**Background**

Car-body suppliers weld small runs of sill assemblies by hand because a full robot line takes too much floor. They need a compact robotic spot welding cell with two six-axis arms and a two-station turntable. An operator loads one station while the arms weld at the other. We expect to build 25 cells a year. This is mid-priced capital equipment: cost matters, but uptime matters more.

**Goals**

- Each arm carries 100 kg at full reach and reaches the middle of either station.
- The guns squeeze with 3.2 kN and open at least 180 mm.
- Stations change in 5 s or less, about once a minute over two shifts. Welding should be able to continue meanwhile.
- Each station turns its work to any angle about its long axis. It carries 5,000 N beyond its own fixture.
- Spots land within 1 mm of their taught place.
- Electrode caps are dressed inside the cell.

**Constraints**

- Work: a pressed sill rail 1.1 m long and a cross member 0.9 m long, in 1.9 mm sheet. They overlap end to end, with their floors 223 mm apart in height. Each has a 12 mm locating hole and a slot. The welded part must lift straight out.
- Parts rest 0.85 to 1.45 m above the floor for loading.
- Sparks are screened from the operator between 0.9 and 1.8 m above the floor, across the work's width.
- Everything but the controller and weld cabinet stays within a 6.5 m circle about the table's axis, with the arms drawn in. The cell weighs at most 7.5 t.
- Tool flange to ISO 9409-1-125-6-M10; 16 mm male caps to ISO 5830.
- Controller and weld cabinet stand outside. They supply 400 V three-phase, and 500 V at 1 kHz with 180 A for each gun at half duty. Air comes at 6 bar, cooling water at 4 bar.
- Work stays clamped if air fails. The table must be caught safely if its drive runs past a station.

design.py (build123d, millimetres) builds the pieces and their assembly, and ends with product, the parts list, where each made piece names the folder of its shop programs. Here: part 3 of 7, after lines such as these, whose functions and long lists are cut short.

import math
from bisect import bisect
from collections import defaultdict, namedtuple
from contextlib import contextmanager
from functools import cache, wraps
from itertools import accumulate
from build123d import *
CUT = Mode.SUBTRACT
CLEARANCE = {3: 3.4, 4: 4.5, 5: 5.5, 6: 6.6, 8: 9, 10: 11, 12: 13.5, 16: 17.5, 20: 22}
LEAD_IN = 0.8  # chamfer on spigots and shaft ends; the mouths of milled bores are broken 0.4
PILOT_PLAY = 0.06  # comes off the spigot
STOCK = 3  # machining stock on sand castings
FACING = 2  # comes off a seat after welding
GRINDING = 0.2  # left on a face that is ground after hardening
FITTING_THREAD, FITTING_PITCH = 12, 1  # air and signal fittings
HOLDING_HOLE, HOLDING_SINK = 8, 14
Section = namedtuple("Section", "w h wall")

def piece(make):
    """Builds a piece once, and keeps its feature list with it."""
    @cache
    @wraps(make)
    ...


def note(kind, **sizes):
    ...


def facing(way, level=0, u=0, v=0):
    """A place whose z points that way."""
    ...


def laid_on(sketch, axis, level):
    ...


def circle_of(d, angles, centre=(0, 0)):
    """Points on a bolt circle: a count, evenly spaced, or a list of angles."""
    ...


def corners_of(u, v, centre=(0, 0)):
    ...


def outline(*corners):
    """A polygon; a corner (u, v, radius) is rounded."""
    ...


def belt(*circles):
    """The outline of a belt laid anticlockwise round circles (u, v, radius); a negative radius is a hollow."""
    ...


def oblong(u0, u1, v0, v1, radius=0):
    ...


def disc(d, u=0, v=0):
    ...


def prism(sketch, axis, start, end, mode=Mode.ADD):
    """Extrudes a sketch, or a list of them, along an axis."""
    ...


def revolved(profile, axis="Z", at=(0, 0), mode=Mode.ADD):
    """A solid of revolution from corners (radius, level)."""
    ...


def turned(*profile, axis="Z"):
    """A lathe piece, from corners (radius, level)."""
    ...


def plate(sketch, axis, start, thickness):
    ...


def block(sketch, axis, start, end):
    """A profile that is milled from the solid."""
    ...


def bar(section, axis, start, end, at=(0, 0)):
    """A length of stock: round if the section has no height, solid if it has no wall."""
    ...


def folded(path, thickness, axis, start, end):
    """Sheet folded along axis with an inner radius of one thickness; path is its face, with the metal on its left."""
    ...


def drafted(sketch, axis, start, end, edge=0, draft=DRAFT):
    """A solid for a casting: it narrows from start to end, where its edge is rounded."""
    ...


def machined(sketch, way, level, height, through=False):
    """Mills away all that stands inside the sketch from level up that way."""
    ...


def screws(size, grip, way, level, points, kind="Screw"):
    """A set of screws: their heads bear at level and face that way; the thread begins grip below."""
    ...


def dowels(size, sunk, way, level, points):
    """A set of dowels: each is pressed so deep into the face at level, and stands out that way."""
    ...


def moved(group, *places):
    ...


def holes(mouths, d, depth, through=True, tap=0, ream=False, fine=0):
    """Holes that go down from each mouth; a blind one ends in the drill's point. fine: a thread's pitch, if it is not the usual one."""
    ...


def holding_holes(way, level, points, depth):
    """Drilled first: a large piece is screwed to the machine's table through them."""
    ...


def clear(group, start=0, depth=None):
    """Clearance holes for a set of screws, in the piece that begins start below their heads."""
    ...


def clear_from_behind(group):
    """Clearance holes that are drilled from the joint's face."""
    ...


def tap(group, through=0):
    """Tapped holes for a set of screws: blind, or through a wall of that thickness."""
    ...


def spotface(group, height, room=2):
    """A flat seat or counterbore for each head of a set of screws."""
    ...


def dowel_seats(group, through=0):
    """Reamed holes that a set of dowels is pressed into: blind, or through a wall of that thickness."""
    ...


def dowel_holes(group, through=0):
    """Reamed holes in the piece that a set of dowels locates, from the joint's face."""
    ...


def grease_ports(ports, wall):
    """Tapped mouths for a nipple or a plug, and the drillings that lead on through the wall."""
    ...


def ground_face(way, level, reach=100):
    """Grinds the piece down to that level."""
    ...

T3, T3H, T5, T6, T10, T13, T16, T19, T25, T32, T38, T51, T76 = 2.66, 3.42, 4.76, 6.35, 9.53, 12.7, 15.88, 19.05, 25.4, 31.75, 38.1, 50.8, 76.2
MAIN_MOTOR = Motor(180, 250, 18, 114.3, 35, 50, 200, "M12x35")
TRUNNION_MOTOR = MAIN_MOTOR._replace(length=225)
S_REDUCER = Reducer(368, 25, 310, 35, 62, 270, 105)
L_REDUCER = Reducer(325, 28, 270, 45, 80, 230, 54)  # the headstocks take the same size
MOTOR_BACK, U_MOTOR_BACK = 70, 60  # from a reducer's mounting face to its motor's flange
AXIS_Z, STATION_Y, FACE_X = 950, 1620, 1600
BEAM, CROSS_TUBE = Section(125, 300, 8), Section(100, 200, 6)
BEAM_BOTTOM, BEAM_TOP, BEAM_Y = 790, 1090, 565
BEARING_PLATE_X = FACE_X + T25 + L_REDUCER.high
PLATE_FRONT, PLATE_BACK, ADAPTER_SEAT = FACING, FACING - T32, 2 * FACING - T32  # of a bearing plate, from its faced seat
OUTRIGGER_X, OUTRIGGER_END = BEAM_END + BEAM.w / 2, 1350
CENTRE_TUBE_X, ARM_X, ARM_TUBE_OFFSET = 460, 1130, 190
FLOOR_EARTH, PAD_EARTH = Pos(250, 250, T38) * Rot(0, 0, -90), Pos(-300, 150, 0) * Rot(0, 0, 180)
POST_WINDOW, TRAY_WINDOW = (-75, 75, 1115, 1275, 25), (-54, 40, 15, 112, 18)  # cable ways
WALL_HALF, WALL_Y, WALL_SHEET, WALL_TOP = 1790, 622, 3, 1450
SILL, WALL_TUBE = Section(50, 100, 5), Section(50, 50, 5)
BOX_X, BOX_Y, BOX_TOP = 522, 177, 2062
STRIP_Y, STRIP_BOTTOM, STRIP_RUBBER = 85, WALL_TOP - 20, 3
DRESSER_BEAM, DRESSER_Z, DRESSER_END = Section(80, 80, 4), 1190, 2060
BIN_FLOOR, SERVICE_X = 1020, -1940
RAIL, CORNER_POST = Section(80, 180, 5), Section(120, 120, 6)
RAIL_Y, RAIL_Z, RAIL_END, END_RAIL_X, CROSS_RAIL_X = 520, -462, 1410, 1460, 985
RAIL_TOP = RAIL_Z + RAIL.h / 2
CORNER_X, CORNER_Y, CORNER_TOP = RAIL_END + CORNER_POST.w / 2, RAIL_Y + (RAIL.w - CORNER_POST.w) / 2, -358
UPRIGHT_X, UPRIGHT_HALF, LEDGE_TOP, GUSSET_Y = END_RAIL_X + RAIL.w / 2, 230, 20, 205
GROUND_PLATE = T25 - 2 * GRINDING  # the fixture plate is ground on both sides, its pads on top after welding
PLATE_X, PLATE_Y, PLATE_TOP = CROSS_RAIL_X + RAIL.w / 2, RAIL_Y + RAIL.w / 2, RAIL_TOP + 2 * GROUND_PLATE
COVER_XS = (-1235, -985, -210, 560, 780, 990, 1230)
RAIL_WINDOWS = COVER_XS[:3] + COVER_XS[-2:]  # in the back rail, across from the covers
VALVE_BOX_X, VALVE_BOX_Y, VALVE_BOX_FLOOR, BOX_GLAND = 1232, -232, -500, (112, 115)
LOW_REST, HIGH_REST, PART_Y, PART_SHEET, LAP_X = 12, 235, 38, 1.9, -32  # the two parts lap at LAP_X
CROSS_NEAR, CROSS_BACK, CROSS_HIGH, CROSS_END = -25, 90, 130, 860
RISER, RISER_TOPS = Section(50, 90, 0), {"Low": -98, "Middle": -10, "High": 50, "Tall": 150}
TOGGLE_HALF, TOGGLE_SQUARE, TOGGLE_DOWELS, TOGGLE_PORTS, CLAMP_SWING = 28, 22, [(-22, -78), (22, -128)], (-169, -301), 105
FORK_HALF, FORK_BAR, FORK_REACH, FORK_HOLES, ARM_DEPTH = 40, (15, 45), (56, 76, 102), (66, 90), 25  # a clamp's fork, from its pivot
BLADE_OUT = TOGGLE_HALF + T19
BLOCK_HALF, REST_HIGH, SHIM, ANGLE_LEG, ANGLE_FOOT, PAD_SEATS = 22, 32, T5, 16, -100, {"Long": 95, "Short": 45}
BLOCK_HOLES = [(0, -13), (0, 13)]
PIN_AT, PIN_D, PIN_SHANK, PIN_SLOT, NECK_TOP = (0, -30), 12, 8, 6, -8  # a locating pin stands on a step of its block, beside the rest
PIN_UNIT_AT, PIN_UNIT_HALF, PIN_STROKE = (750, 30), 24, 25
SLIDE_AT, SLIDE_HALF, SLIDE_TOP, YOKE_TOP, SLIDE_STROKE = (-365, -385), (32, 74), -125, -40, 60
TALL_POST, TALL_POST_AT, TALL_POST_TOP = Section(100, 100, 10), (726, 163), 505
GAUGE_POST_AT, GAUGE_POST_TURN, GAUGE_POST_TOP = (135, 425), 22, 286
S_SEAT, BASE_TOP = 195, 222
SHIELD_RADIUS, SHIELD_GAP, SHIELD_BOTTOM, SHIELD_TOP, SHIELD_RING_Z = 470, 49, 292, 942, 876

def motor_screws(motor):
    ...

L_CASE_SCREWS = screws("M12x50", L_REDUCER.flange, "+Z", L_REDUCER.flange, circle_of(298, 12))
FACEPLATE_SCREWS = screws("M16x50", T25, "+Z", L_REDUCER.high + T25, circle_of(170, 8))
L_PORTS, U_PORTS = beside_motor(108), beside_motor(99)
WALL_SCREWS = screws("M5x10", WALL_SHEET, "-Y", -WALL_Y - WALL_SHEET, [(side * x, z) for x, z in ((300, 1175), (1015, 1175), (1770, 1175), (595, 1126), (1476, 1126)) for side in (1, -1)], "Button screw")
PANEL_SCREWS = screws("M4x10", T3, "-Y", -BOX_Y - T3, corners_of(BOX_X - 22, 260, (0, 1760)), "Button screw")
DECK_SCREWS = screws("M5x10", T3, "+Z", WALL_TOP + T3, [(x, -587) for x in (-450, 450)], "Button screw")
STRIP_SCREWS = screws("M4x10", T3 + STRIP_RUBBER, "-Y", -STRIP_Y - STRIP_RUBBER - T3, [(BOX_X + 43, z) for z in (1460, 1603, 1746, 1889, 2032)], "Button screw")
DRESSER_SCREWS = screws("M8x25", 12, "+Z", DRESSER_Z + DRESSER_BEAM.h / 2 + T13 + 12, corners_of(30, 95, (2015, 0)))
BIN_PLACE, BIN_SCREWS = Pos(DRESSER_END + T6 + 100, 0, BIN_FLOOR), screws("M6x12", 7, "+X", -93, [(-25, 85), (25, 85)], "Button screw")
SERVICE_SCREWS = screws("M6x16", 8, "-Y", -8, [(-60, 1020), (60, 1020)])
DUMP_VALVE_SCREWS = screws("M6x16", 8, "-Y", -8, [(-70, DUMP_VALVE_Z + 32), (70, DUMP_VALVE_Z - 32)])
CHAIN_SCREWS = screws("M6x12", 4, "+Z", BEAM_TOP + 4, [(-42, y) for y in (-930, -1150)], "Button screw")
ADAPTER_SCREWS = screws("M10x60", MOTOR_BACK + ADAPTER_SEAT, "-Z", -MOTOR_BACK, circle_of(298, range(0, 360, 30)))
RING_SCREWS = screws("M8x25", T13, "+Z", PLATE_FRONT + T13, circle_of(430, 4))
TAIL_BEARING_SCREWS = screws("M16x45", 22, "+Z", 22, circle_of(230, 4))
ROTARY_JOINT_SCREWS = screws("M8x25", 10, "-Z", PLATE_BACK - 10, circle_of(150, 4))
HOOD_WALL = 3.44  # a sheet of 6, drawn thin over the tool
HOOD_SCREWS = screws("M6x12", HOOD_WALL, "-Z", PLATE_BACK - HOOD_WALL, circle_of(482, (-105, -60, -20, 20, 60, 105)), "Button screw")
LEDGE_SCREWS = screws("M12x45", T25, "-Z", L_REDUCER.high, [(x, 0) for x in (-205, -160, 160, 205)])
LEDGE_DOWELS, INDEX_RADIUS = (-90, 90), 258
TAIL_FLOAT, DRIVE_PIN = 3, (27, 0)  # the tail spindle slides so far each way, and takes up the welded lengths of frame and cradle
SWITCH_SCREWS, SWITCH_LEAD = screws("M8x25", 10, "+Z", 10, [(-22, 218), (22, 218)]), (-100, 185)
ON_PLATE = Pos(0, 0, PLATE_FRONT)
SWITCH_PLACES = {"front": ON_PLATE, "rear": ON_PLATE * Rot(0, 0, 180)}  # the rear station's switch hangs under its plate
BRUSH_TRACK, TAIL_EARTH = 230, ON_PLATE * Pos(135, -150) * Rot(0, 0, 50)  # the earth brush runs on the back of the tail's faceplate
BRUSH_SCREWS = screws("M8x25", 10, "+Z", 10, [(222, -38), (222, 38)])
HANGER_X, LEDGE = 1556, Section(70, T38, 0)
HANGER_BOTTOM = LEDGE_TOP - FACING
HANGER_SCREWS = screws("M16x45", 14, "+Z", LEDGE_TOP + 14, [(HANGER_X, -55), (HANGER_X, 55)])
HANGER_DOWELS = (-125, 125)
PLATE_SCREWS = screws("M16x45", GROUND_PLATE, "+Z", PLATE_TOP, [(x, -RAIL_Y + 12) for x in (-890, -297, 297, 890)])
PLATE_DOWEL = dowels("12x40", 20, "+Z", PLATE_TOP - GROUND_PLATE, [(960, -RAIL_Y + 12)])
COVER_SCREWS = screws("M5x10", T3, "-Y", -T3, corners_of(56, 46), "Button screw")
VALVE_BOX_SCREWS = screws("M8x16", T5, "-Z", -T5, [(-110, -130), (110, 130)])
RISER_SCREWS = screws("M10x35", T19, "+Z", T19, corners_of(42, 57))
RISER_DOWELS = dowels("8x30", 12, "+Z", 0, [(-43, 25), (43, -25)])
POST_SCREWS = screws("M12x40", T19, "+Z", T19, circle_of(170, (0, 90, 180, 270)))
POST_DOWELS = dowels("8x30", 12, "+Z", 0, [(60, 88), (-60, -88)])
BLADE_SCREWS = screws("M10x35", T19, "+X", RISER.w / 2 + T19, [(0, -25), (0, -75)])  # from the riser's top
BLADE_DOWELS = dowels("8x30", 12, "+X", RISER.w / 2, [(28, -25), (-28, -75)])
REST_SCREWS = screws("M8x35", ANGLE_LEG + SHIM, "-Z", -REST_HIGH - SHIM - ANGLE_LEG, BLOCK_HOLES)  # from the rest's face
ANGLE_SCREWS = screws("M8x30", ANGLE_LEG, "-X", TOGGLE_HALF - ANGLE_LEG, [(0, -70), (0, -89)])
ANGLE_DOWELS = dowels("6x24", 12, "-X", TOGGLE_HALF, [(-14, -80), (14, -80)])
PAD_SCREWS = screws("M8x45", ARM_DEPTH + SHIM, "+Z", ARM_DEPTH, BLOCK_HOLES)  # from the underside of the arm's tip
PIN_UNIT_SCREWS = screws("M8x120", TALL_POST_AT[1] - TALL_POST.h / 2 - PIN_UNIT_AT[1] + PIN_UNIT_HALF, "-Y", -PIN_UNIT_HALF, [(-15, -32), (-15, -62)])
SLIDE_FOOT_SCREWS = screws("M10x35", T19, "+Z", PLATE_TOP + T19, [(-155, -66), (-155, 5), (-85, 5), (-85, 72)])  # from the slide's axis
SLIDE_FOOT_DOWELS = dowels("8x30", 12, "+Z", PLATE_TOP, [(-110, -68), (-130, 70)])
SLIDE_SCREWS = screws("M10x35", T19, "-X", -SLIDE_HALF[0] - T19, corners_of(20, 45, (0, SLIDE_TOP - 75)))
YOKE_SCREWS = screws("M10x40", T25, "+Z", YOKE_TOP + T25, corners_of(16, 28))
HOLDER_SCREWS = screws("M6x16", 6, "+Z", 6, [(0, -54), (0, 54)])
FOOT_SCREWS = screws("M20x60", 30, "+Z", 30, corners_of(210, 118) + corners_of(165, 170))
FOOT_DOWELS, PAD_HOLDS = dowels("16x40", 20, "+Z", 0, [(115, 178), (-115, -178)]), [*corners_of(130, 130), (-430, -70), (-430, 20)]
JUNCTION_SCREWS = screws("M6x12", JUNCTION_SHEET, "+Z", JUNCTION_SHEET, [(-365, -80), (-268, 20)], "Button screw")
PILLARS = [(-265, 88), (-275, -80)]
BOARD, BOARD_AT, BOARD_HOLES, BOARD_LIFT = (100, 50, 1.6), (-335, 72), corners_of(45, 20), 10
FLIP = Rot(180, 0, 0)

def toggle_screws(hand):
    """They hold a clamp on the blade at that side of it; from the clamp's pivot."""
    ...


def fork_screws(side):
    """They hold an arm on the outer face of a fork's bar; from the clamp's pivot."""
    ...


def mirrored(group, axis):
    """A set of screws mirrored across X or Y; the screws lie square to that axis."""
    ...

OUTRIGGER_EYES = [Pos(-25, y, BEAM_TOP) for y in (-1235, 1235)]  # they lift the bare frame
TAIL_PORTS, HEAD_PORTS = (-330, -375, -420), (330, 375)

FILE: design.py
@piece
def make_outrigger():
    with BuildPart() as part:
        bar(BEAM, "Y", -OUTRIGGER_END, OUTRIGGER_END, (0, BEAM_TOP - BEAM.h / 2))
        holes(OUTRIGGER_EYES, CLEARANCE[16], BEAM.wall)
        holes([Pos(0, y, BEAM_TOP) for y in TAIL_PORTS + HEAD_PORTS], 25, BEAM.wall)  # cable ways
        tap(CHAIN_SCREWS, BEAM.wall)
    return part.part


@piece
def make_eye_pad():
    with BuildPart() as part:
        plate(oblong(-20, 20, -30, 30, 5), "Z", 0, T19)
        holes([Pos(0, 0, T19)], 16, T19, tap=16)
    return part.part


@piece
def make_cross_tube(section):
    with BuildPart() as part:
        bar(section, "Y", BEAM.w / 2 - BEAM_Y, BEAM_Y - BEAM.w / 2, (0, BEAM_TOP - section.h / 2))
    return part.part


@piece
def make_arm_pad():
    with BuildPart() as part:  # in the frame of the arm's base
        plate(belt((250, 205, 20), (-250, 205, 20), (-535, 115, 15), (-535, -115, 15), (-250, -205, 20), (250, -205, 20)) - disc(280), "Z", FACING - T38, T38)
        holes([Pos(*p, FACING) for p in PAD_HOLDS], HOLDING_SINK, 9, through=False)
        holding_holes("+Z", FACING, PAD_HOLDS, T38)
        machined(oblong(-560, 280, -250, 250), "+Z", 0, 5)
        tap(FOOT_SCREWS, T38 - FACING)
        dowel_seats(FOOT_DOWELS, T38 - FACING)
        tap(JUNCTION_SCREWS)
        holes([Pos(*p) for p in PILLARS], 6, 14, False, tap=6)
        holes([PAD_EARTH], 8, 15, False, tap=8)
        holes([Pos(BOARD_AT[0] + x, BOARD_AT[1] + y) for x, y in BOARD_HOLES], 3, 6, False, tap=3)
    return part.part


def bearing_plate_outline(way):
    """A disc on the trunnion axis, with a tongue that is welded into the outrigger."""
    top, bottom = BEAM_TOP - AXIS_Z - 20, BEAM_BOTTOM - AXIS_Z + 20
    circles = [(0, 0, 252), (262, bottom - 40, -40), (462, bottom + 8, 8), (462, top - 8, 8), (262, top + 40, -40)]
    return belt(*[(way * x, y, r) for x, y, r in circles[::way]])


@piece
def make_headstock_plate():
    with BuildPart() as part:
        plate(bearing_plate_outline(1) - disc(L_REDUCER.pilot - 6), "Z", PLATE_BACK, T32)
        machined(disc(L_REDUCER.d + 4), "+Z", 0, 5)
        machined(disc(L_REDUCER.pilot), "+Z", PLATE_BACK, T32, through=True)
        machined(disc(L_REDUCER.d + 4), "-Z", ADAPTER_SEAT, 5)
        tap(L_CASE_SCREWS, -ADAPTER_SEAT)
        tap(ADAPTER_SCREWS, -ADAPTER_SEAT)
        tap(RING_SCREWS, T32)
    return part.part


@piece
def make_tailstock_plate():
    with BuildPart() as part:
        plate(bearing_plate_outline(-1) - disc(96), "Z", PLATE_BACK, T32)
        machined(disc(L_REDUCER.d + 4), "+Z", 0, 5)
        for group in (TAIL_BEARING_SCREWS, ROTARY_JOINT_SCREWS):
            tap(group, -PLATE_BACK)
        tap(moved(SWITCH_SCREWS, *SWITCH_PLACES.values()), T32)
        tap(moved(BRUSH_SCREWS, ON_PLATE), T32)
        tap(HOOD_SCREWS)
        holes([TAIL_EARTH], 8, 15, False, tap=8)
        holes([place * Pos(*SWITCH_LEAD) for place in SWITCH_PLACES.values()], 16, T32)  # cable ways
        holding_holes("+Z", PLATE_FRONT, circle_of(400, (20, 110, 200, 290)), T32)
    return part.part


TRUNNION_DRIVE = Pos(0, 0, -MOTOR_BACK)


@piece
def make_motor_adapter():
    floor = -L_REDUCER.back - 2
    with BuildPart() as part:
        turned((MAIN_MOTOR.pilot / 2, -MOTOR_BACK), (L_REDUCER.d / 2 - 2, -MOTOR_BACK), (L_REDUCER.d / 2, 2 - MOTOR_BACK), (L_REDUCER.d / 2, ADAPTER_SEAT),
               (L_REDUCER.pilot / 2 + LEAD_IN, ADAPTER_SEAT), (L_REDUCER.pilot / 2, ADAPTER_SEAT - LEAD_IN), (L_REDUCER.pilot / 2, floor), (MAIN_MOTOR.pilot / 2, floor))
        clear(ADAPTER_SCREWS)
        tap(moved(motor_screws(TRUNNION_MOTOR), TRUNNION_DRIVE), MOTOR_BACK + floor)
        grease_ports([TRUNNION_DRIVE * port for port in L_PORTS], MOTOR_BACK + floor)
    return part.part


@piece
def make_guard_ring():
    with BuildPart() as part:
        plate(disc(470) - disc(390), "Z", PLATE_FRONT, T13)
        clear(RING_SCREWS)
    return part.part


FACE_PILOT = 60


@piece
def make_tail_spindle():
    face, journal, pilot, shoulder = L_REDUCER.high, 34.98, (FACE_PILOT - PILOT_PLAY) / 2, 60 + TAIL_FLOAT
    with BuildPart() as part:
        turned((15, -13), (20.5, -13), (20.5, LEAD_IN - 45), (20.5 + LEAD_IN, -45), (journal - LEAD_IN, -45), (journal, LEAD_IN - 45), (journal, shoulder), (110, shoulder), (110, face), (pilot, face),
               (pilot, face + 10 - LEAD_IN), (pilot - LEAD_IN, face + 10), (15, face + 10))
        tap(FACEPLATE_SCREWS, face - shoulder)
        holes([facing("-Z", -45, *DRIVE_PIN)], 5.5, 14, False)
    return part.part


@piece
def make_faceplate():
    with BuildPart() as part:
        plate(disc(560) - disc(FACE_PILOT - 6), "Z", L_REDUCER.high, T25)
        machined(disc(FACE_PILOT), "+Z", L_REDUCER.high, T25, through=True)
        clear(FACEPLATE_SCREWS)
        clear(LEDGE_SCREWS)
        holes([Pos(x, 0, L_REDUCER.high + T25) for x in LEDGE_DOWELS], 16, T25, ream=True)
        holes([Pos(0, side * INDEX_RADIUS, L_REDUCER.high + T25) for side in (1, -1)], 16, T25)  # the position switch sees one when the cradle is level
        holding_holes("+Z", L_REDUCER.high + T25, circle_of(500, 4), T25)
    return part.part


HOOD_ROWS = [(0, 232, 232, 230), (114, 223.6, 223.6, 221.6), (123, 221.5, 221.3, 218), (132, 217, 216.5, 209), (140, 211, 210, 197), (205, 143, 132, 52), (210.5, 136, 124.5, 44), (214, 128, 116, 37),
             (215, 119, 107, 29)]  # height, half width, half height, corner


def hood_body(inset):
    """The outside, or the face that lies so far under it."""
    side = [Vector((w + v) / 2, h) for h, w, v, _ in HOOD_ROWS] + [Vector(0, HOOD_ROWS[-1][0])]
    normals = [Vector(b.Y - a.Y, a.X - b.X).normalized() for a, b in zip(side, side[1:])]
    shifts = [Vector(inset, 0)] + [(a + b) * (inset / (1 + a.dot(b))) for a, b in zip(normals, normals[1:])]
    return Solid.make_loft([(Pos(0, 0, h - down) * oblong(d - w, w - d, d - v, v - d, r - d)).outer_wire() for (h, w, v, r), (d, down, _) in zip(HOOD_ROWS, shifts)], ruled=True)


HOOD_VENTS, VENT_WIDTH, HOOD_RIM, HOOD_TAIL, HOOD_TAIL_HIGH, HOOD_TAIL_SLOPE, HOOD_GAP = (-75, -30, 15, 60), 12.7, 502, 340, 126, 5, 3
HOOD_MOUTH = (AXIS_Z - BEAM_TOP - HOOD_GAP, AXIS_Z - BEAM_BOTTOM + HOOD_GAP, BEAM.w - BEAM.wall - T32 + HOOD_GAP)  # the tail lies over the outrigger's end
HOOD_SHEET = (-HOOD_TAIL - 8, HOOD_RIM / 2, -HOOD_RIM / 2, HOOD_RIM / 2)
HOOD_PLACE = facing("-Z", PLATE_BACK)
HOOD_LEAN = math.degrees(math.atan2(HOOD_ROWS[0][1] - HOOD_ROWS[1][1], HOOD_ROWS[1][0]))
HOOD_CLIP_SCREWS = moved(screws("M6x12", HOOD_WALL + 0.4, "+X", 0.3, [(0, 0)], "Button screw"),  # their nuts hold clips for the leads
                         *[Rot(0, 0, a) * Pos(HOOD_ROWS[0][1], 0, 0) * Rot(0, -HOOD_LEAN, 0) * Pos(0, 0, 65) for a in (0, 90, 270)])


def tailed_hood(inset):
    """The tail's back slopes from the hood's shoulder down toward the outrigger."""
    corners = [(-60, -195, 25), (-60, 195, 25), (25 - HOOD_TAIL, HOOD_MOUTH[1] - 8, 25), (25 - HOOD_TAIL, HOOD_MOUTH[0] + 8, 25)]
    back = Plane(Pos(-HOOD_TAIL, 0, HOOD_TAIL_HIGH) * Rot(0, -HOOD_TAIL_SLOPE, 0)).offset(-inset)
    tail = drafted(belt(*[(x, y, r - inset) for x, y, r in corners]), "Z", 0, 180, 0, 4).split(back, Keep.BOTTOM).solid()
    return hood_body(inset) + tail.fillet(12 - inset, tail.faces().sort_by(Axis.Z)[-1].edges())


@cache
def formed_hood():
    with BuildPart() as sheet:
        prism(oblong(*HOOD_SHEET), "Z", 0, HOOD_WALL)
        add(tailed_hood(0))
        add(tailed_hood(HOOD_WALL), mode=CUT)
    return sheet.part


@piece
def make_hood():
    rim = belt((0, 0, HOOD_RIM / 2 - 1), (23 - HOOD_TAIL, HOOD_MOUTH[1] - 6, 30), (23 - HOOD_TAIL, HOOD_MOUTH[0] + 6, 30))
    with BuildPart() as part:
        add(formed_hood())
        note("trimmed", sketch=rim, way="-Z", level=HOOD_WALL)
        prism(disc(2 * HOOD_RIM) - rim, "Z", 0, HOOD_WALL, CUT)
        machined(oblong(*HOOD_MOUTH[:2], -30, HOOD_MOUTH[2], 10), "-X", 40 - HOOD_TAIL, 55)
        clear(moved(HOOD_SCREWS, HOOD_PLACE.inverse()))
        clear(HOOD_CLIP_SCREWS)
        for y in HOOD_VENTS:
            ends = [(-188, y + 15, 135), (-152, y, 170)]
            note("sloping slot", way="+Z", ends=ends, d=VENT_WIDTH)
            prism(belt(*[(u, v, VENT_WIDTH / 2) for u, v, _ in ends]), "Z", ends[0][2], HOOD_ROWS[-1][0], CUT)
    return part.part


WALL_MIDDLE = -WALL_Y + SILL.w / 2


@piece
def make_sill():
    with BuildPart() as part:
        bar(SILL, "X", -WALL_HALF, WALL_HALF, (WALL_MIDDLE, BEAM_TOP + SILL.h / 2))
        tap(WALL_SCREWS, SILL.wall)
    return part.part


@piece
def make_wall_post():
    with BuildPart() as part:
        bar(WALL_TUBE, "Z", BEAM_TOP + SILL.h, WALL_TOP - WALL_TUBE.h, (0, WALL_MIDDLE))
    return part.part


@piece
def make_wall_rail():
    with BuildPart() as part:
        bar(WALL_TUBE, "X", -WALL_HALF, WALL_HALF, (WALL_MIDDLE, WALL_TOP - WALL_TUBE.h / 2))
        tap(DECK_SCREWS, WALL_TUBE.wall)
    return part.part


@piece
def make_wall_panel():
    """One length of slit strip."""
    bottom = BEAM_TOP + 2
    with BuildPart() as part:
        bar(Section(WALL_SHEET, WALL_TOP - bottom, 0), "X", -WALL_HALF, WALL_HALF, (-WALL_Y - WALL_SHEET / 2, (WALL_TOP + bottom) / 2))
        holes(WALL_SCREWS.seats, 7, WALL_SHEET)  # wide, for the length of the welded frame
    return part.part


@piece
def make_centre_post():
    with BuildPart() as part:
        folded([(BOX_X - 85, -BOX_Y), (BOX_X, -BOX_Y), (BOX_X, BOX_Y), (BOX_X - 85, BOX_Y)], T5, "Z", BEAM_TOP, BOX_TOP - 4)
        prism(oblong(*POST_WINDOW), "X", BOX_X - T5, BOX_X, CUT)
        edge = PANEL_SCREWS._replace(seats=tuple(s for s in PANEL_SCREWS.seats if s.position.X > 0))
        tap(edge, T5)
        tap(moved(mirrored(edge, "X"), Rot(0, 0, 180)), T5)
    return part.part


@piece
def make_centre_panel():
    with BuildPart() as part:
        folded([(-WALL_Y + 24, WALL_TOP), (-BOX_Y, WALL_TOP), (-BOX_Y, BOX_TOP), (-BOX_Y + 30, BOX_TOP)], T3, "X", -BOX_X - 3, BOX_X + 3)
        clear(PANEL_SCREWS)
        clear(DECK_SCREWS)
    return part.part


@piece
def make_strip_holder():
    with BuildPart() as part:
        folded([(BOX_X + 60, STRIP_Y), (BOX_X, STRIP_Y), (BOX_X, -STRIP_Y), (BOX_X + 60, -STRIP_Y)], T5, "Z", STRIP_BOTTOM, BOX_TOP)
        tap(STRIP_SCREWS, T5)
        tap(moved(mirrored(STRIP_SCREWS, "X"), Rot(0, 0, 180)), T5)
    return part.part


@piece
def make_shield_seal():
    """Its edge rubs on the shield, and is drawn 0.2 into it."""
    edge = ARM_X - math.sqrt((SHIELD_RADIUS + T3) ** 2 - STRIP_Y ** 2) + 0.2
    with BuildPart() as part:
        plate(oblong(BOX_X + 25, edge, STRIP_BOTTOM, BOX_TOP), "Y", -STRIP_Y - STRIP_RUBBER, STRIP_RUBBER)
        holes([seat * Pos(0, 0, -T3) for seat in STRIP_SCREWS.seats], 7, STRIP_RUBBER)  # wide, so that the edge can be set to the rolled shield
    return part.part


@piece
def make_seal_bar():
    with BuildPart() as part:
        plate(oblong(BOX_X + 12, BOX_X + 60, STRIP_BOTTOM, BOX_TOP, 2), "Y", -STRIP_Y - STRIP_RUBBER - T3, T3)
        clear(STRIP_SCREWS, depth=T3)
    return part.part


@piece
def make_dresser_post():
    with BuildPart() as part:
        bar(DRESSER_BEAM, "Z", BEAM_TOP, DRESSER_Z - DRESSER_BEAM.h / 2, (OUTRIGGER_X, 0))
    return part.part


@piece
def make_dresser_beam():
    with BuildPart() as part:
        bar(DRESSER_BEAM, "X", 1490, DRESSER_END, (0, DRESSER_Z))
    return part.part


@piece
def make_dresser_pad():
    with BuildPart() as part:
        plate(oblong(1935, DRESSER_END, -110, 110, 8), "Z", DRESSER_Z + DRESSER_BEAM.h / 2, T13)
        tap(DRESSER_SCREWS, T13)
    return part.part


@piece
def make_bin_hanger():
    with BuildPart() as part:  # it also closes the beam's end
        plate(oblong(-DRESSER_BEAM.w / 2, DRESSER_BEAM.w / 2, BIN_FLOOR, DRESSER_Z + DRESSER_BEAM.h / 2 - 1, 6), "X", DRESSER_END, T6)
        tap(moved(BIN_SCREWS, BIN_PLACE), T6)
    return part.part

@piece
def make_service_plate():
    with BuildPart() as part:
        plate(oblong(SERVICE_X - 92, SERVICE_X + 92, 880, DRESSER_Z - DRESSER_BEAM.h / 2, 3), "Y", 0, T10)
        for group in (SERVICE_SCREWS, DUMP_VALVE_SCREWS):
            tap(moved(group, Pos(SERVICE_X, 0, 0)), T10)
    return part.part


# ---------------------------------------------------------------- cradle and fixture
TAIL_END = Plane((BEARING_PLATE_X, 0, 0), x_dir=(0, -1, 0), z_dir=(-1, 0, 0)).location
HALF_TURN = Rot(0, 0, 180)
COVER_PLACES = [Pos(x, -PLATE_Y, RAIL_Z + 5) for x in COVER_XS]
BULKHEAD_PLACE = Pos(-1215, RAIL_Y - RAIL.w / 2, RAIL_Z + 5)
BULKHEAD_PORTS = [facing("-Y", -T3, u) for u in (-38, 0, 38)]  # air, signals, air
FORK_LENGTH, FORK_OUTLETS, RAIL_INLET = 58, (-6, 6), -1110
VALVE_BOX_PLACES = [Pos(s * VALVE_BOX_X, VALVE_BOX_Y, VALVE_BOX_FLOOR) for s in (-1, 1)]


@piece
def make_ledge():
    with BuildPart() as part:
        bar(LEDGE, "Y", -225, 225, (FACE_X - LEDGE.w / 2, LEDGE_TOP - LEDGE.h / 2))
        tap(moved(LEDGE_SCREWS, TAIL_END))
        holes([facing("+X", FACE_X, y, 0) for y in LEDGE_DOWELS], 16, LEDGE.w, ream=True)
        tap(HANGER_SCREWS, T38)
        holes([Pos(HANGER_X, y, LEDGE_TOP) for y in HANGER_DOWELS], 16, T38, ream=True)
        holes([facing("+X", FACE_X)], 22, LEDGE.w)  # cable way
    return part.part


@piece
def make_rail(front):
    with BuildPart() as part:
        bar(RAIL, "X", -RAIL_END, RAIL_END, (-RAIL_Y if front else RAIL_Y, RAIL_Z))
        places = COVER_PLACES if front else [BULKHEAD_PLACE]
        tap(moved(COVER_SCREWS, *places), RAIL.wall)
        ports = [place * facing("-Y") for place in places] if front else [BULKHEAD_PLACE * port * Pos(0, 0, -T3) for port in BULKHEAD_PORTS]
        holes(ports, 25, RAIL.wall)  # cable ports under the covers
        if not front:  # the rail is too long for the mill, so its windows are drilled round
            holes([facing("+Y", PLATE_Y, x, RAIL_Z) for x in RAIL_WINDOWS], 50, RAIL.wall)
            holes([facing("-Z", RAIL_Z - RAIL.h / 2, RAIL_INLET, RAIL_Y)], 25, RAIL.wall)  # the bulkhead's tubes come in here
    return part.part


@piece
def make_cross_rail(half):
    with BuildPart() as part:
        bar(RAIL, "Y", -half, half, (0, RAIL_Z))
    return part.part


@piece
def make_corner_post():
    with BuildPart() as part:
        bar(CORNER_POST, "Z", RAIL_Z - RAIL.h / 2, CORNER_TOP)
    return part.part


@piece
def make_corner_cap():
    half = CORNER_POST.w / 2
    with BuildPart() as part:
        plate(oblong(-half, half, -half, half, 2 * CORNER_POST.wall), "Z", CORNER_TOP, T16)
        holes([Pos(0, 0, CORNER_TOP + T16)], 16, T16, tap=16)
    return part.part


@piece
def make_plate_pad():
    with BuildPart() as part:
        plate(oblong(-PLATE_X, PLATE_X, 4 - PLATE_Y, RAIL.w - PLATE_Y - 4), "Z", RAIL_TOP, T25)
        ground_face("+Z", RAIL_TOP + GROUND_PLATE, RAIL_END)
        tap(PLATE_SCREWS, GROUND_PLATE)
        dowel_seats(PLATE_DOWEL, GROUND_PLATE)
    return part.part


@piece
def make_upright():
    with BuildPart() as part:
        plate(oblong(-UPRIGHT_HALF, UPRIGHT_HALF, RAIL_Z - 70, HANGER_BOTTOM) - oblong(-165, 165, RAIL_TOP + 20, -55, 12), "X", UPRIGHT_X, T25)
        holes([facing("-X", UPRIGHT_X)], 22, T25)  # cable way
    return part.part


@piece
def make_gusset():
    with BuildPart() as part:
        plate(outline((UPRIGHT_X - 72, RAIL_TOP), (UPRIGHT_X, RAIL_TOP), (UPRIGHT_X, -5), (UPRIGHT_X - 16, -5)), "Y", -T16 / 2, T16)
    return part.part


@piece
def make_hanger():
    with BuildPart() as part:
        plate(oblong(UPRIGHT_X - 10, FACE_X - 18, -UPRIGHT_HALF, UPRIGHT_HALF, 3), "Z", HANGER_BOTTOM, T32)
        machined(oblong(FACE_X - LEDGE.w - 2, FACE_X + 10, -UPRIGHT_HALF - 20, UPRIGHT_HALF + 20), "-Z", LEDGE_TOP, 5)
        spotface(HANGER_SCREWS, T32 - FACING - HANGER_SCREWS.grip)
        clear(HANGER_SCREWS)
        holes([Pos(HANGER_X, y, HANGER_BOTTOM + T32) for y in HANGER_DOWELS], 16.2, T32 - FACING, ream=True)
        holes([Pos(HANGER_X, 0, HANGER_BOTTOM + T32)], 12, T32 - FACING, tap=12)  # for a jacking screw
    return part.part


@piece
def make_box_tray():
    half = (END_RAIL_X - CROSS_RAIL_X - RAIL.w) / 2
    middle = (END_RAIL_X + CROSS_RAIL_X) / 2 - VALVE_BOX_X
    with BuildPart() as part:
        plate(oblong(middle - half, middle + half, -160, 160), "Z", -T5, T5)
        clear(VALVE_BOX_SCREWS)
    return part.part


@piece
def make_rail_cover(ports):
    with BuildPart() as part:
        plate(oblong(-67, 67, -57, 57, 3), "Y", -T3, T3)
        if ports:
            holes(BULKHEAD_PORTS, FITTING_THREAD, T3, tap=FITTING_THREAD, fine=FITTING_PITCH)
        clear(COVER_SCREWS)
    return part.part


def fitting_base():
    """A fitting's stud and hexagon."""
    prism(disc(FITTING_THREAD), "Z", -8, 0)
    prism(outline(*circle_of(17 / math.cos(math.pi / 6), 6)), "Z", 0, 12)
    note("stud", d=FITTING_THREAD, length=8, pitch=FITTING_PITCH)


@piece
def make_air_fork():
    with BuildPart() as fork:
        fitting_base()
        prism(disc(13), "Z", 12, 30)
        prism(belt(*[(0, v, 6.5) for v in FORK_OUTLETS]), "Z", 30, FORK_LENGTH - 3)
        prism([disc(10, 0, v) for v in FORK_OUTLETS], "Z", FORK_LENGTH - 3, FORK_LENGTH)
        prism([disc(3.5, 0, 0.4 * v) for v in FORK_OUTLETS], "Z", -8, 36, CUT)
        prism([disc(AIR_D + 0.2, 0, v) for v in FORK_OUTLETS], "Z", 33, FORK_LENGTH, CUT)
    return fork.part


@piece
def make_signal_socket():
    with BuildPart() as socket:
        fitting_base()
        revolved([(0, 12), (6, 12), (6, 18), (7.5, 18), (7.5, 32, 1), (0, 32)])
    return socket.part


# A fixture unit has its rest at the origin, facing +Z, and its clamp toward +Y. Its blade stands beside both, on the side that "hand" names.
# An angle on the blade carries the rest, an arm on the clamp's fork the pressure pad; each of the two is set to the part by a shim pack.
Kind = namedtuple("Kind", "hand riser pivot tilt pad blade")
Unit = namedtuple("Unit", "place kind riser pinned", defaults=(None, False))
NECK = [(26, -38, 3), (-26, -38, 3)]
KINDS = {
    "short": Kind(1, -35, (165, 50), 0, "Long", [NECK[1], (-26, -85, 10), (-80, -112, 10), (-80, -205, 6), (20, -205, 10), (110, -96, 20), (232, -96, 8), (232, -50, 10), (175, 8, 10), (125, 8, 8), (100, -38, 10)]),
    "skew": Kind(1, 55, (205, 50), 0, "Long", [NECK[1], (-26, -110, 10), (10, -150, 10), (10, -205, 6), (100, -205, 10), (150, -96, 20), (272, -96, 8), (272, -50, 10), (215, 8, 10), (165, 8, 8), (140, -38, 10)]),
    "slide": Kind(1, None, (145, -12), 0, "Long", [(-42, -24, 4), (-42, -112, 8), (60, -112, 15), (105, -160, 10), (212, -160, 8), (212, -112, 10), (155, -54, 10), (60, -54, 10), (40, -24, 6)]),
    "long": Kind(-1, 365, (425, 50), 0, "Long", [NECK[1], (-26, -106, 10), (270, -106, 20), (320, -205, 6), (410, -205, 6), (410, -96, 10), (492, -96, 8), (492, -50, 10), (435, 8, 10), (385, 8, 8), (360, -38, 10)]),
    "flat": Kind(-1, None, (190, 40), 90, "Short", [NECK[1], (-26, -106, 10), (335, -106, 10), (335, 104, 8), (290, 104, 10), (235, 50, 10), (228, -38, 10)]),
    "gauge": Kind(-1, None, (230, 40), 90, "Short", [NECK[1], (-26, -106, 10), (-7, -125, 10), (-7, -335, 6), (70, -335, 10), (150, -275, 20), (248, -262, 8), (190, -118, 10), (215, -70, 10), (375, -10, 10),
                                                     (375, 104, 8), (330, 104, 10), (275, 50, 10), (262, -14, 10), (150, -38, 10)]),
    "low": Kind(-1, 90, (230, -85), 0, "Short", [*NECK, (-26, -150, 10), (45, -200, 10), (45, -280, 6), (135, -280, 6), (160, -232, 10), (297, -232, 8), (297, -185, 10), (240, -127, 10), (70, -127, 15), (26, -90, 10)]),
    "rest": Kind(-1, 25, None, 0, None, [*NECK, (-26, -340, 6), (70, -340, 6), (70, -135, 6), (26, -135, 6)]),
    "top": Kind(-1, None, (152, 165), 90, "Long", [(-26, -38, 3), (-26, -106, 8), (100, -106, 15), (215, 110, 20), (297, 150, 10), (297, 229, 8), (252, 229, 10), (197, 175, 10), (180, 112, 15), (34, 112, 8), (34, -38, 6)]),
}
SLIDE_CLAMP_AT, SLIDE_OFFSET = (-378, -165), 125  # the slide holds the bracket in front of the rail, so that its open arm leaves the rail free
FRONT_EAR, REAR_EAR, TOP_TAB_Y = (-60, 310), (135, GAUGE_POST_TOP + T19 + BLADE_OUT), CROSS_BACK + 28


def upright(x, y, z, turn):
    return Pos(x, y, z) * Rot(0, 0, turn)


UNITS = [Unit(upright(-890, PART_Y, LOW_REST, 0), "short", "Low", True),
         Unit(upright(-475, PART_Y, LOW_REST, 40), "skew", "Low"),
         Unit(upright(*SLIDE_CLAMP_AT, LOW_REST, 90), "slide", pinned=True),
         Unit(upright(-303, PART_Y, LOW_REST, 0), "skew", "Low"),
         Unit(upright(-236, PART_Y, LOW_REST, 180), "long", "Low"),
         Unit(Plane((LAP_X, *FRONT_EAR), x_dir=(0, 0, 1), z_dir=(1, 0, 0)).location, "flat", "Tall"),
         Unit(Plane((LAP_X + PART_SHEET, *REAR_EAR), x_dir=(0, 0, 1), z_dir=(-1, 0, 0)).location, "gauge"),
         Unit(upright(135, 12, HIGH_REST, -135), "low", "High"),
         Unit(upright(520, 25, HIGH_REST, -90), "rest", "Middle", True),
         Unit(upright(832, 12, HIGH_REST, -112), "low", "High"),
         Unit(upright(TALL_POST_AT[0] + TALL_POST.w / 2 + BLADE_OUT, TOP_TAB_Y, HIGH_REST + CROSS_HIGH - PART_SHEET, 0), "top")]
UNIT_OF, FITTING_ORDER = {u.kind: u for u in UNITS}, (1, 2, 4, 3, 5, 6, 8, 9, 7, 11, 10)
POST_PLACES = [Pos(*TALL_POST_AT, PLATE_TOP), upright(*GAUGE_POST_AT, PLATE_TOP, GAUGE_POST_TURN)]
GAUGE_CAP, SLIDE, PIN_UNIT = POST_PLACES[1] * Pos(0, 0, GAUGE_POST_TOP - PLATE_TOP), Pos(*SLIDE_AT), Pos(*PIN_UNIT_AT, HIGH_REST)
STEM_RISER, BACKING_XS = upright(-48, -340, RISER_TOPS["Tall"], 180), (175, 275)  # the gauge unit also backs the cross member's web
STEM_TOP = FRONT_EAR[1] - BLADE_OUT - RISER_TOPS["Tall"]
BRIDGE_END = SLIDE_CLAMP_AT[1] + TOGGLE_HALF - SLIDE_AT[1]
FIXED_HOLDER, MOVING_HOLDER = upright(-958, 135, PLATE_TOP, -90), Pos(-85, 125, YOKE_TOP) * Rot(0, 0, 55) * FLIP
STEM_SCREWS = moved(BLADE_SCREWS, Pos(T25 - T19, 0, 0))._replace(name="Screw M10x40", length=40, grip=T25)
SPACER_SCREWS = screws("M10x35", T19, "-X", TOGGLE_HALF, [(0, -72), (0, -95)])
Mount = namedtuple("Mount", "screws dowels")
STEM_MOUNT = Mount(screws("M10x35", T19, "+Z", STEM_TOP + T19, [(RISER.w / 2 + T25 / 2, y) for y in (-190, 20)]), dowels("8x30", 12, "+Z", STEM_TOP, [(RISER.w / 2 + T25 / 2, y) for y in (-160, -10)]))
GAUGE_MOUNT = Mount(screws("M10x35", T19, "+Z", 2 * T19, [(u, -108) for u in (-50, 0, 50)]), dowels("8x30", 12, "+Z", T19, [(u, -108) for u in (-25, 25)]))
TOP_MOUNT = Mount(screws("M10x30", T19, "+X", TALL_POST.w / 2 + T19, [(12, TALL_POST_TOP - PLATE_TOP - z) for z in (55, 145)]), dowels("8x30", 11, "+X", TALL_POST.w / 2, [(12, TALL_POST_TOP - PLATE_TOP - z) for z in (80, 120)]))
BRIDGE_MOUNT = Mount(screws("M10x35", T19, "+Y", BRIDGE_END + T19, [(x, YOKE_TOP + T25 / 2) for x in (-43, 17)]), dowels("8x30", 12, "+Y", BRIDGE_END, [(x, YOKE_TOP + T25 / 2) for x in (-24, -2)]))


def handed(kind):
    """Turns what is drawn for a blade on +X to the side of this kind's."""
    return Rot(0, 0, 90 - 90 * KINDS[kind].hand)


def rest_places(kind):
    """The faces of a unit's rests, each with its angle's back toward +X; the clamp presses on the first."""
    if kind == "slide":
        return [Pos(SLIDE_OFFSET, 0, 0) * HALF_TURN]
    backings = [Pos(0, CROSS_BACK - REAR_EAR[0], LAP_X + PART_SHEET - x) * Rot(90, 0, 0) for x in BACKING_XS if kind == "gauge"]
    return [place * handed(kind) for place in (Pos(), *backings)]


def riser_place(unit):
    """The middle of a riser's top, with the blade on its +X side."""
    if unit.kind == "flat":
        return STEM_RISER
    size, outside = KINDS[unit.kind], unit.kind == "long"
    x = size.hand * (BLADE_OUT + RISER.w / 2 if outside else TOGGLE_HALF - RISER.w / 2)
    return unit.place * Pos(x, size.riser, RISER_TOPS[unit.riser] - unit.place.position.Z) * handed(unit.kind) * Rot(0, 0, 180 * outside)


def foot_place(unit):
    return riser_place(unit) * Pos(0, 0, PLATE_TOP - RISER_TOPS[unit.riser])


def blade_mount(kind):
    """The screws and dowels that hold a blade on what carries it, in its unit."""
    unit = UNIT_OF[kind]
    mount, place = {"flat": (STEM_MOUNT, STEM_RISER), "gauge": (GAUGE_MOUNT, GAUGE_CAP), "top": (TOP_MOUNT, POST_PLACES[0]),
                    "slide": (BRIDGE_MOUNT, SLIDE)}.get(kind) or ((BLADE_SCREWS, BLADE_DOWELS), riser_place(unit))
    return Mount(*(moved(group, unit.place.inverse() * place) for group in mount))


def pivot_place(kind):
    return Pos(0, *KINDS[kind].pivot)


def toggle_place(kind):
    return pivot_place(kind) * Rot(KINDS[kind].tilt, 0, 0)


def fork_side(kind):
    """An upright clamp's fork lies above its pivot, a lying clamp's below."""
    return -1 if KINDS[kind].tilt else 1


def pad_place(kind):
    """The underside of an arm's tip."""
    return Pos(SLIDE_OFFSET * (kind == "slide"), 0, PAD_SEATS[KINDS[kind].pad])


# Where the lines of each clamp go down through the fixture plate, by unit; those of the two posts run inside them
CABLE_HOLES = {1: (-890, 345), 2: (-700, 305), 4: (-303, 385), 5: (-236, -455), 6: (-10, -245), 7: GAUGE_POST_AT, 8: (285, -165), 10: (925, 105), 11: TALL_POST_AT, "pin": (790, 25)}
LINE_BOWS = {5: [(-236, -520, -285)], 6: [(140, -470, 265), (60, -400, 205), (-5, -275, 110), (-10, -247, -60)], 7: [(-185, 620, 420), (-40, 630, 428), (70, 520, 385)], 8: [(400, -250, -130), (330, -205, -230)],
             10: [(1175, -125, -140), (1060, 40, -240)], 11: [(800, 560, 690), (735, 300, 660)], "pin": [(808, 30, 15), (800, 28, -60)]}


@piece
def make_fixture_plate():
    window = outline((-900, -160, 12), (-925, -270, 12), (-670, -280, 12), (-670, -385, 12), (-550, -385, 12), (-550, -285, 12), (-440, -285, 12), (-440, -100, 12), (-640, -100, 12))
    with BuildPart() as part:
        plate(oblong(-PLATE_X, PLATE_X, -PLATE_Y, PLATE_Y, 12) - window, "Z", PLATE_TOP + GRINDING - T25, T25)
        ground_face("+Z", PLATE_TOP, RAIL_END)
        ground_face("-Z", PLATE_TOP - GROUND_PLATE, RAIL_END)
        clear(moved(PLATE_SCREWS, Pos(), HALF_TURN))
        dowel_holes(moved(PLATE_DOWEL, Pos(), HALF_TURN), GROUND_PLATE)
        for held_by, located_by, places in ((RISER_SCREWS, RISER_DOWELS, [foot_place(u) for u in UNITS if u.riser]), (POST_SCREWS, POST_DOWELS, POST_PLACES),
                                            (SLIDE_FOOT_SCREWS, SLIDE_FOOT_DOWELS, [SLIDE])):
            tap(moved(held_by, *places), GROUND_PLATE)
            dowel_seats(moved(located_by, *places), GROUND_PLATE)
        tap(moved(HOLDER_SCREWS, FIXED_HOLDER), GROUND_PLATE)
        holes([Pos(*at, PLATE_TOP) for at in CABLE_HOLES.values()], 25, GROUND_PLATE)
    return part.part


@piece
def make_riser_foot():
    notches = [oblong(-12, 12, side * 72 - 14, side * 72 + 14, 6) for side in (1, -1)]
    with BuildPart() as part:
        plate(oblong(-56, 56, -72, 72, 6) - notches, "Z", 0, T19)
        clear(RISER_SCREWS)
        dowel_holes(RISER_DOWELS, T19)
    return part.part


@piece
def make_riser(size):
    with BuildPart() as part:
        bar(RISER, "Z", PLATE_TOP + T19 - RISER_TOPS[size], 0)
        machined(oblong(-18, 18, -95, -12, 10), "-X", 5 - RISER.w / 2, 6)  # keyway on the side away from the blade
        tap(BLADE_SCREWS)
        dowel_seats(BLADE_DOWELS, RISER.w)
    return part.part


@piece
def make_stem():
    """It lifts a lying blade off the tall riser."""
    top = STEM_TOP + GRINDING
    with BuildPart() as part:
        plate(outline((-45, -95, 6), (45, -95, 6), (45, top), (-210, top), (-210, STEM_TOP - 35, 10), (-45, 5, 20)), "X", RISER.w / 2, T25)
        ground_face("+Z", STEM_TOP, 250)
        clear(STEM_SCREWS)
        dowel_holes(BLADE_DOWELS, T25)
        tap(STEM_MOUNT.screws)
        dowel_seats(STEM_MOUNT.dowels)
    return part.part


@piece
def make_blade(kind):
    size, mount = KINDS[kind], blade_mount(kind)
    with BuildPart() as part:
        plate(outline(*size.blade), "X", min(size.hand * TOGGLE_HALF, size.hand * BLADE_OUT), T19)
        clear(mount.screws)
        dowel_holes(mount.dowels, T19)
        if kind == "slide":
            clear(SPACER_SCREWS)
        else:
            tap(moved(ANGLE_SCREWS, *rest_places(kind)), T19)
            dowel_seats(moved(ANGLE_DOWELS, *rest_places(kind)), T19)
        if size.pivot:
            clear(moved(toggle_screws(size.hand), toggle_place(kind)))
            holes([toggle_place(kind) * facing("+X" if size.hand > 0 else "-X", size.hand * BLADE_OUT, *at) for at in TOGGLE_DOWELS], 10, T19, ream=True)
    return part.part


@piece
def make_rest_angle():
    top, back = -REST_HIGH - SHIM, TOGGLE_HALF
    with BuildPart() as part:
        block(outline((-12, top), (-12, top - ANGLE_LEG), (back - ANGLE_LEG, top - ANGLE_LEG, 5), (back - ANGLE_LEG, ANGLE_FOOT), (back, ANGLE_FOOT), (back, top)), "Y", -BLOCK_HALF, BLOCK_HALF)
        holes([Pos(*at, top) for at in BLOCK_HOLES], CLEARANCE[REST_SCREWS.d], ANGLE_LEG)
        clear_from_behind(ANGLE_SCREWS)
        dowel_holes(ANGLE_DOWELS, ANGLE_LEG)
    return part.part


@piece
def make_shim():
    with BuildPart() as part:  # a pack of leaves, drawn as one
        plate(oblong(-10, 10, -BLOCK_HALF - 2, BLOCK_HALF + 2, 2), "Z", -SHIM, SHIM)
        holes([Pos(*at) for at in BLOCK_HOLES], CLEARANCE[REST_SCREWS.d], SHIM)
    return part.part


@piece
def make_rest_block(pinned):
    bottom = -REST_HIGH - GRINDING
    front = [(-19, NECK_TOP), (-41, NECK_TOP), (-41, bottom)] if pinned else [(-BLOCK_HALF, NECK_TOP), (-BLOCK_HALF, bottom)]
    with BuildPart() as part:
        plate(outline((-16, GRINDING), *front, (BLOCK_HALF, bottom), (BLOCK_HALF, NECK_TOP), (16, GRINDING)), "X", -T19 / 2, T19)
        ground_face("-Z", -REST_HIGH)
        tap(REST_SCREWS)
        if pinned:
            holes([Pos(*PIN_AT, NECK_TOP)], PIN_SHANK, REST_HIGH + NECK_TOP, ream=True)
        ground_face("+Z", 0)
    return part.part


@piece
def make_pressure_pad(length):
    tip, top = PART_SHEET - GRINDING, PAD_SEATS[length] - SHIM
    with BuildPart() as part:
        plate(outline((-9, tip), (9, tip), (BLOCK_HALF, 20), (BLOCK_HALF, top + GRINDING), (-BLOCK_HALF, top + GRINDING), (-BLOCK_HALF, 20)), "X", -T19 / 2, T19)
        ground_face("+Z", top)
        tap(moved(PAD_SCREWS, Pos(0, 0, PAD_SEATS[length])))
        ground_face("-Z", PART_SHEET)
    return part.part


@piece
def make_clamp_arm(kind):
    """It lies on the fork's bar, and is cranked where the pad's seat lies higher."""
    (y, z), side, tip = KINDS[kind].pivot, fork_side(kind), PAD_SEATS[KINDS[kind].pad]
    heel, crank, foot = y - FORK_REACH[0], y - FORK_REACH[2] - 2, z + side * (FORK_BAR[1] + ARM_DEPTH / 2) - ARM_DEPTH / 2
    under = [(crank - 40, tip, 8), (crank - ARM_DEPTH, foot, 8)] * (foot != tip)
    over = [(crank, foot + ARM_DEPTH, 5), (crank - 18, tip + ARM_DEPTH, 12)] * (foot != tip)
    with BuildPart() as part:
        block(outline((-BLOCK_HALF - 2, tip), *under, (heel, foot), (heel, foot + ARM_DEPTH), *over, (-BLOCK_HALF - 2, tip + ARM_DEPTH)), "X", -T25 / 2, T25 / 2)
        clear(moved(fork_screws(side), pivot_place(kind)))
        clear(moved(PAD_SCREWS, pad_place(kind)), depth=ARM_DEPTH)
    return part.part


SLIDE_PACKER = PAD_SEATS["Long"] - KINDS["slide"].pivot[1] - FORK_BAR[1]
SLIDE_ARM_SCREWS = moved(fork_screws(1), pivot_place("slide") * Pos(0, 0, SLIDE_PACKER))._replace(name="Screw M8x110", length=110, grip=ARM_DEPTH + SLIDE_PACKER)


@piece
def make_slide_arm():
    """It reaches sideways from the slide's clamp to the rail's bracket."""
    heel, end = KINDS["slide"].pivot[0] - FORK_REACH[0] + 2, SLIDE_OFFSET + 13
    with BuildPart() as part:
        block(outline((-16, 20, 6), (40, -26, 10), (end, -26, 5), (end, 26, 5), (90, 26, 20), (25, heel, 10), (-16, heel, 5)), "Z", PAD_SEATS["Long"], PAD_SEATS["Long"] + ARM_DEPTH)
        for group in (SLIDE_ARM_SCREWS, moved(PAD_SCREWS, pad_place("slide"))):
            clear(group, depth=ARM_DEPTH)
    return part.part


@piece
def make_arm_packer():
    y = KINDS["slide"].pivot[0]
    with BuildPart() as part:
        block(oblong(y - FORK_REACH[2], y - FORK_REACH[0], PAD_SEATS["Long"] - SLIDE_PACKER, PAD_SEATS["Long"]), "X", -16, 16)
        clear(SLIDE_ARM_SCREWS, ARM_DEPTH)
    return part.part


@piece
def make_rest_spacer():
    with BuildPart() as part:
        block(oblong(BLADE_OUT, SLIDE_OFFSET - TOGGLE_HALF, -108, -58), "Y", -BLOCK_HALF, BLOCK_HALF)
        tap(SPACER_SCREWS)
        tap(moved(ANGLE_SCREWS, *rest_places("slide")))
        dowel_seats(moved(ANGLE_DOWELS, *rest_places("slide")))
    return part.part


@piece
def make_slide_foot():
    with BuildPart() as part:
        plate(oblong(-175, SLIDE_HALF[0] + 8, -85, 90, 8), "Z", PLATE_TOP, T19)
        clear(SLIDE_FOOT_SCREWS)
        dowel_holes(SLIDE_FOOT_DOWELS, T19)
    return part.part


@piece
def make_slide_stand():
    with BuildPart() as part:
        plate(oblong(-SLIDE_HALF[1], SLIDE_HALF[1], PLATE_TOP + T19, SLIDE_TOP), "X", -SLIDE_HALF[0] - T19, T19)
        clear(SLIDE_SCREWS)
    return part.part


@piece
def make_slide_rib():
    back, floor = -SLIDE_HALF[0] - T19, PLATE_TOP + T19
    with BuildPart() as part:
        plate(outline((-165, floor), (back, floor), (back, SLIDE_TOP - 5), (back - 20, SLIDE_TOP - 5), (-165, floor + 15)), "Y", -T13 / 2, T13)
    return part.part


@piece
def make_slide_bridge():
    (u, v), end = SLIDE_HALF, BRIDGE_END
    with BuildPart() as part:
        block(outline((-u, -v, 6), (u, -v, 6), (u, end), (-58, end), (-58, 173, 12), (-150, 173, 12), (-150, 135, 12), (-u, 55, 20)), "Z", YOKE_TOP, YOKE_TOP + T25)
        clear(YOKE_SCREWS)
        tap(BRIDGE_MOUNT.screws)
        dowel_seats(BRIDGE_MOUNT.dowels)
        tap(moved(HOLDER_SCREWS, MOVING_HOLDER), T25)
    return part.part


@piece
def make_pin_unit_spacer():
    with BuildPart() as part:
        block(oblong(PIN_UNIT_HALF, PIN_UNIT_SCREWS.grip - PIN_UNIT_HALF, -76, -18), "X", -35, 5)
        clear(PIN_UNIT_SCREWS, 2 * PIN_UNIT_HALF)
    return part.part


@piece
def make_post_foot():
    with BuildPart() as part:
        plate(oblong(-105, 105, -105, 105, 8) - disc(44), "Z", 0, T19)
        clear(POST_SCREWS)
        dowel_holes(POST_DOWELS, T19)
    return part.part


@piece
def make_post(top):
    with BuildPart() as part:
        bar(TALL_POST, "Z", T19, top - PLATE_TOP)
        if top == TALL_POST_TOP:
            tap(TOP_MOUNT.screws, TALL_POST.wall)
            dowel_seats(TOP_MOUNT.dowels, TALL_POST.wall)
            tap(moved(PIN_UNIT_SCREWS, POST_PLACES[0].inverse() * PIN_UNIT), TALL_POST.wall)
    return part.part


@piece
def make_post_flare():
    """One lies on the post's front and one on its back."""
    half = [(102, T19), (102, T19 + 14, 10), (66, 120, 300), (TALL_POST.w / 2 - 2, 250, 4)]
    with BuildPart() as part:
        plate(outline(*half, *[(-x, *rest) for x, *rest in half[::-1]]), "Y", TALL_POST.h / 2, T13)
    return part.part


@piece
def make_post_cap():
    half = TALL_POST.w / 2
    with BuildPart() as part:
        plate(oblong(-half, half, -half, half, 12) - disc(44), "Z", 0, T13)
    return part.part


@piece
def make_gauge_plate():
    with BuildPart() as part:
        plate(oblong(-72, 72, -128, 58, 10) - disc(44), "Z", 0, T19)
        tap(GAUGE_MOUNT.screws, T19)
        dowel_seats(GAUGE_MOUNT.dowels, T19)
    return part.part


RAIL_PART_SPAN, RAIL_PART, RAIL_LIP, RAMP_RADIUS, RAMP_ANGLE, RAIL_TAPER = (-1130, -205), Section(92, 68, PART_SHEET), 12, 170, 58, (-500, 34)


def pin_holes(hole, slot, level):
    """The hole and the slot that a workpiece is located by."""
    hole, slot = [(at.place * rest_places(at.kind)[0] * Pos(*PIN_AT) if isinstance(at, Unit) else at).position for at in (hole, slot)]
    ends = [(slot.X + side * PIN_SLOT / 2, slot.Y, PIN_D / 2) for side in (-1, 1)]
    prism([disc(PIN_D, hole.X, hole.Y), belt(*ends)], "Z", level, level + PART_SHEET, CUT)


def hat(x, high, lip):
    """The rail's section at x."""
    half, t = RAIL_PART.w / 2, PART_SHEET
    side = [(half, 0, 6), (half, high - t, 1), (half + lip, high - t), (half + lip, high), (half - t, high, 3), (half - t, t, 4)]
    return laid_on(Pos(PART_Y, LOW_REST) * outline(*side, *[(-y, *rest) for y, *rest in side[::-1]]), "X", x)


@piece
def make_rail_part():
    """A hat section that deepens, sweeps up, and ends in a tab which laps the cross member's end."""
    (start, end), (deep, shallow), half = RAIL_PART_SPAN, RAIL_TAPER, RAIL_PART.w / 2 - 6
    full, bend, way = hat(end, RAIL_PART.h, RAIL_LIP), Axis((end, 0, LOW_REST + RAMP_RADIUS), (0, -1, 0)), Vector(1, 0, 0).rotate(Axis.Y, -RAMP_ANGLE)
    run = (LAP_X - end - RAMP_RADIUS * way.Z) / way.X
    wall, lip = PART_Y - RAIL_PART.w / 2, SLIDE_CLAMP_AT[1] + SLIDE_OFFSET - 18
    knee = LOW_REST + RAMP_RADIUS * (1 - way.X) + run * way.Z
    with BuildPart() as part:
        loft([hat(start, shallow, 3), hat(deep, RAIL_PART.h, RAIL_LIP), full], ruled=True)
        revolve(full, bend, RAMP_ANGLE)
        extrude(full.rotate(bend, RAMP_ANGLE), run, dir=way)
        prism(oblong(PART_Y - half, PART_Y + half, knee - 2, HIGH_REST + CROSS_HIGH - 10, 2), "X", LAP_X - PART_SHEET, LAP_X)
        prism(outline((lip, LOW_REST), (wall + PART_SHEET, LOW_REST), (wall + PART_SHEET, LOW_REST + 30), (wall - PART_SHEET, LOW_REST + 30), (wall - PART_SHEET, LOW_REST + PART_SHEET, 3),
                      (lip, LOW_REST + PART_SHEET)), "X", SLIDE_CLAMP_AT[0] - 48, SLIDE_CLAMP_AT[0] + 48)  # it comes with a bracket on its front wall
        prism([disc(d, x, PART_Y) for x, d in ((-1070, 18), (-760, 24), (-620, 14))], "Z", LOW_REST, LOW_REST + PART_SHEET, CUT)
        pin_holes(UNIT_OF["slide"], UNIT_OF["short"], LOW_REST)
    return part.part


@piece
def make_cross_part():
    """A floor with a lip and a tall web; the end flange has an ear at each side, the web a tab at its far end."""
    t, near, back, floor, top = PART_SHEET, CROSS_NEAR, CROSS_BACK, HIGH_REST, HIGH_REST + CROSS_HIGH
    with BuildPart() as part:
        prism(outline((near, floor + 22), (near, floor, 6), (back, floor, 6), (back, top - t, 1), (back + 12, top - t), (back + 12, top), (back - t, top, 3),
                      (back - t, floor + t, 4), (near + t, floor + t, 4), (near + t, floor + 22)), "X", LAP_X, CROSS_END)
        prism(outline((near, floor, 6), (back, floor, 6), (back, REAR_EAR[1] - 22), (REAR_EAR[0] + 22, REAR_EAR[1] - 22, 6), (REAR_EAR[0] + 22, top + 5, 6), (FRONT_EAR[0] - 22, top + 5, 10),
                      (FRONT_EAR[0] - 22, floor + 22, 10), (near, floor + 22)), "X", LAP_X, LAP_X + t)
        prism(oblong(CROSS_END - 60, CROSS_END, back + 4, TOP_TAB_Y + 20, 4), "Z", top - t, top)
        prism([disc(18, x, floor + z) for x, z in ((300, 45), (420, 108), (490, 45), (600, 108), (615, 45), (680, 108), (690, 45), (820, 105))], "Y", back - 5, back + 1, CUT)
        bead = Pos(0, floor) * outline((400, 76), (765, 76, 20), (765, 10), (779, 10), (779, 90, 34), (400, 90))  # stiffening beads
        prism([bead, oblong(372, 386, floor + 10, floor + 90, 5)], "Y", back - t - 3, back - t)
        pin_holes(PIN_UNIT, UNIT_OF["rest"], HIGH_REST)
    return part.part


# ---------------------------------------------------------------- arm castings, as cast and as machined
BASE_WAIST, BASE_HOLDS = 199, corners_of(212, 168)


@cache
def base_room():
    """The core: it opens through the foot, the top and a cable notch at the back."""
    with BuildPart() as room:
        revolved([(0, -50), (176, -50), (180, -STOCK), (180, 140, 15), (S_REDUCER.pilot / 2 - STOCK, 168, 5), (S_REDUCER.pilot / 2 - STOCK, S_SEAT + STOCK),
                  (S_REDUCER.d / 2 - 2, S_SEAT + STOCK), (S_REDUCER.d / 2 - 2, BASE_TOP), (S_REDUCER.d / 2 - 5, BASE_TOP + 50), (0, BASE_TOP + 50)])
    return room.part
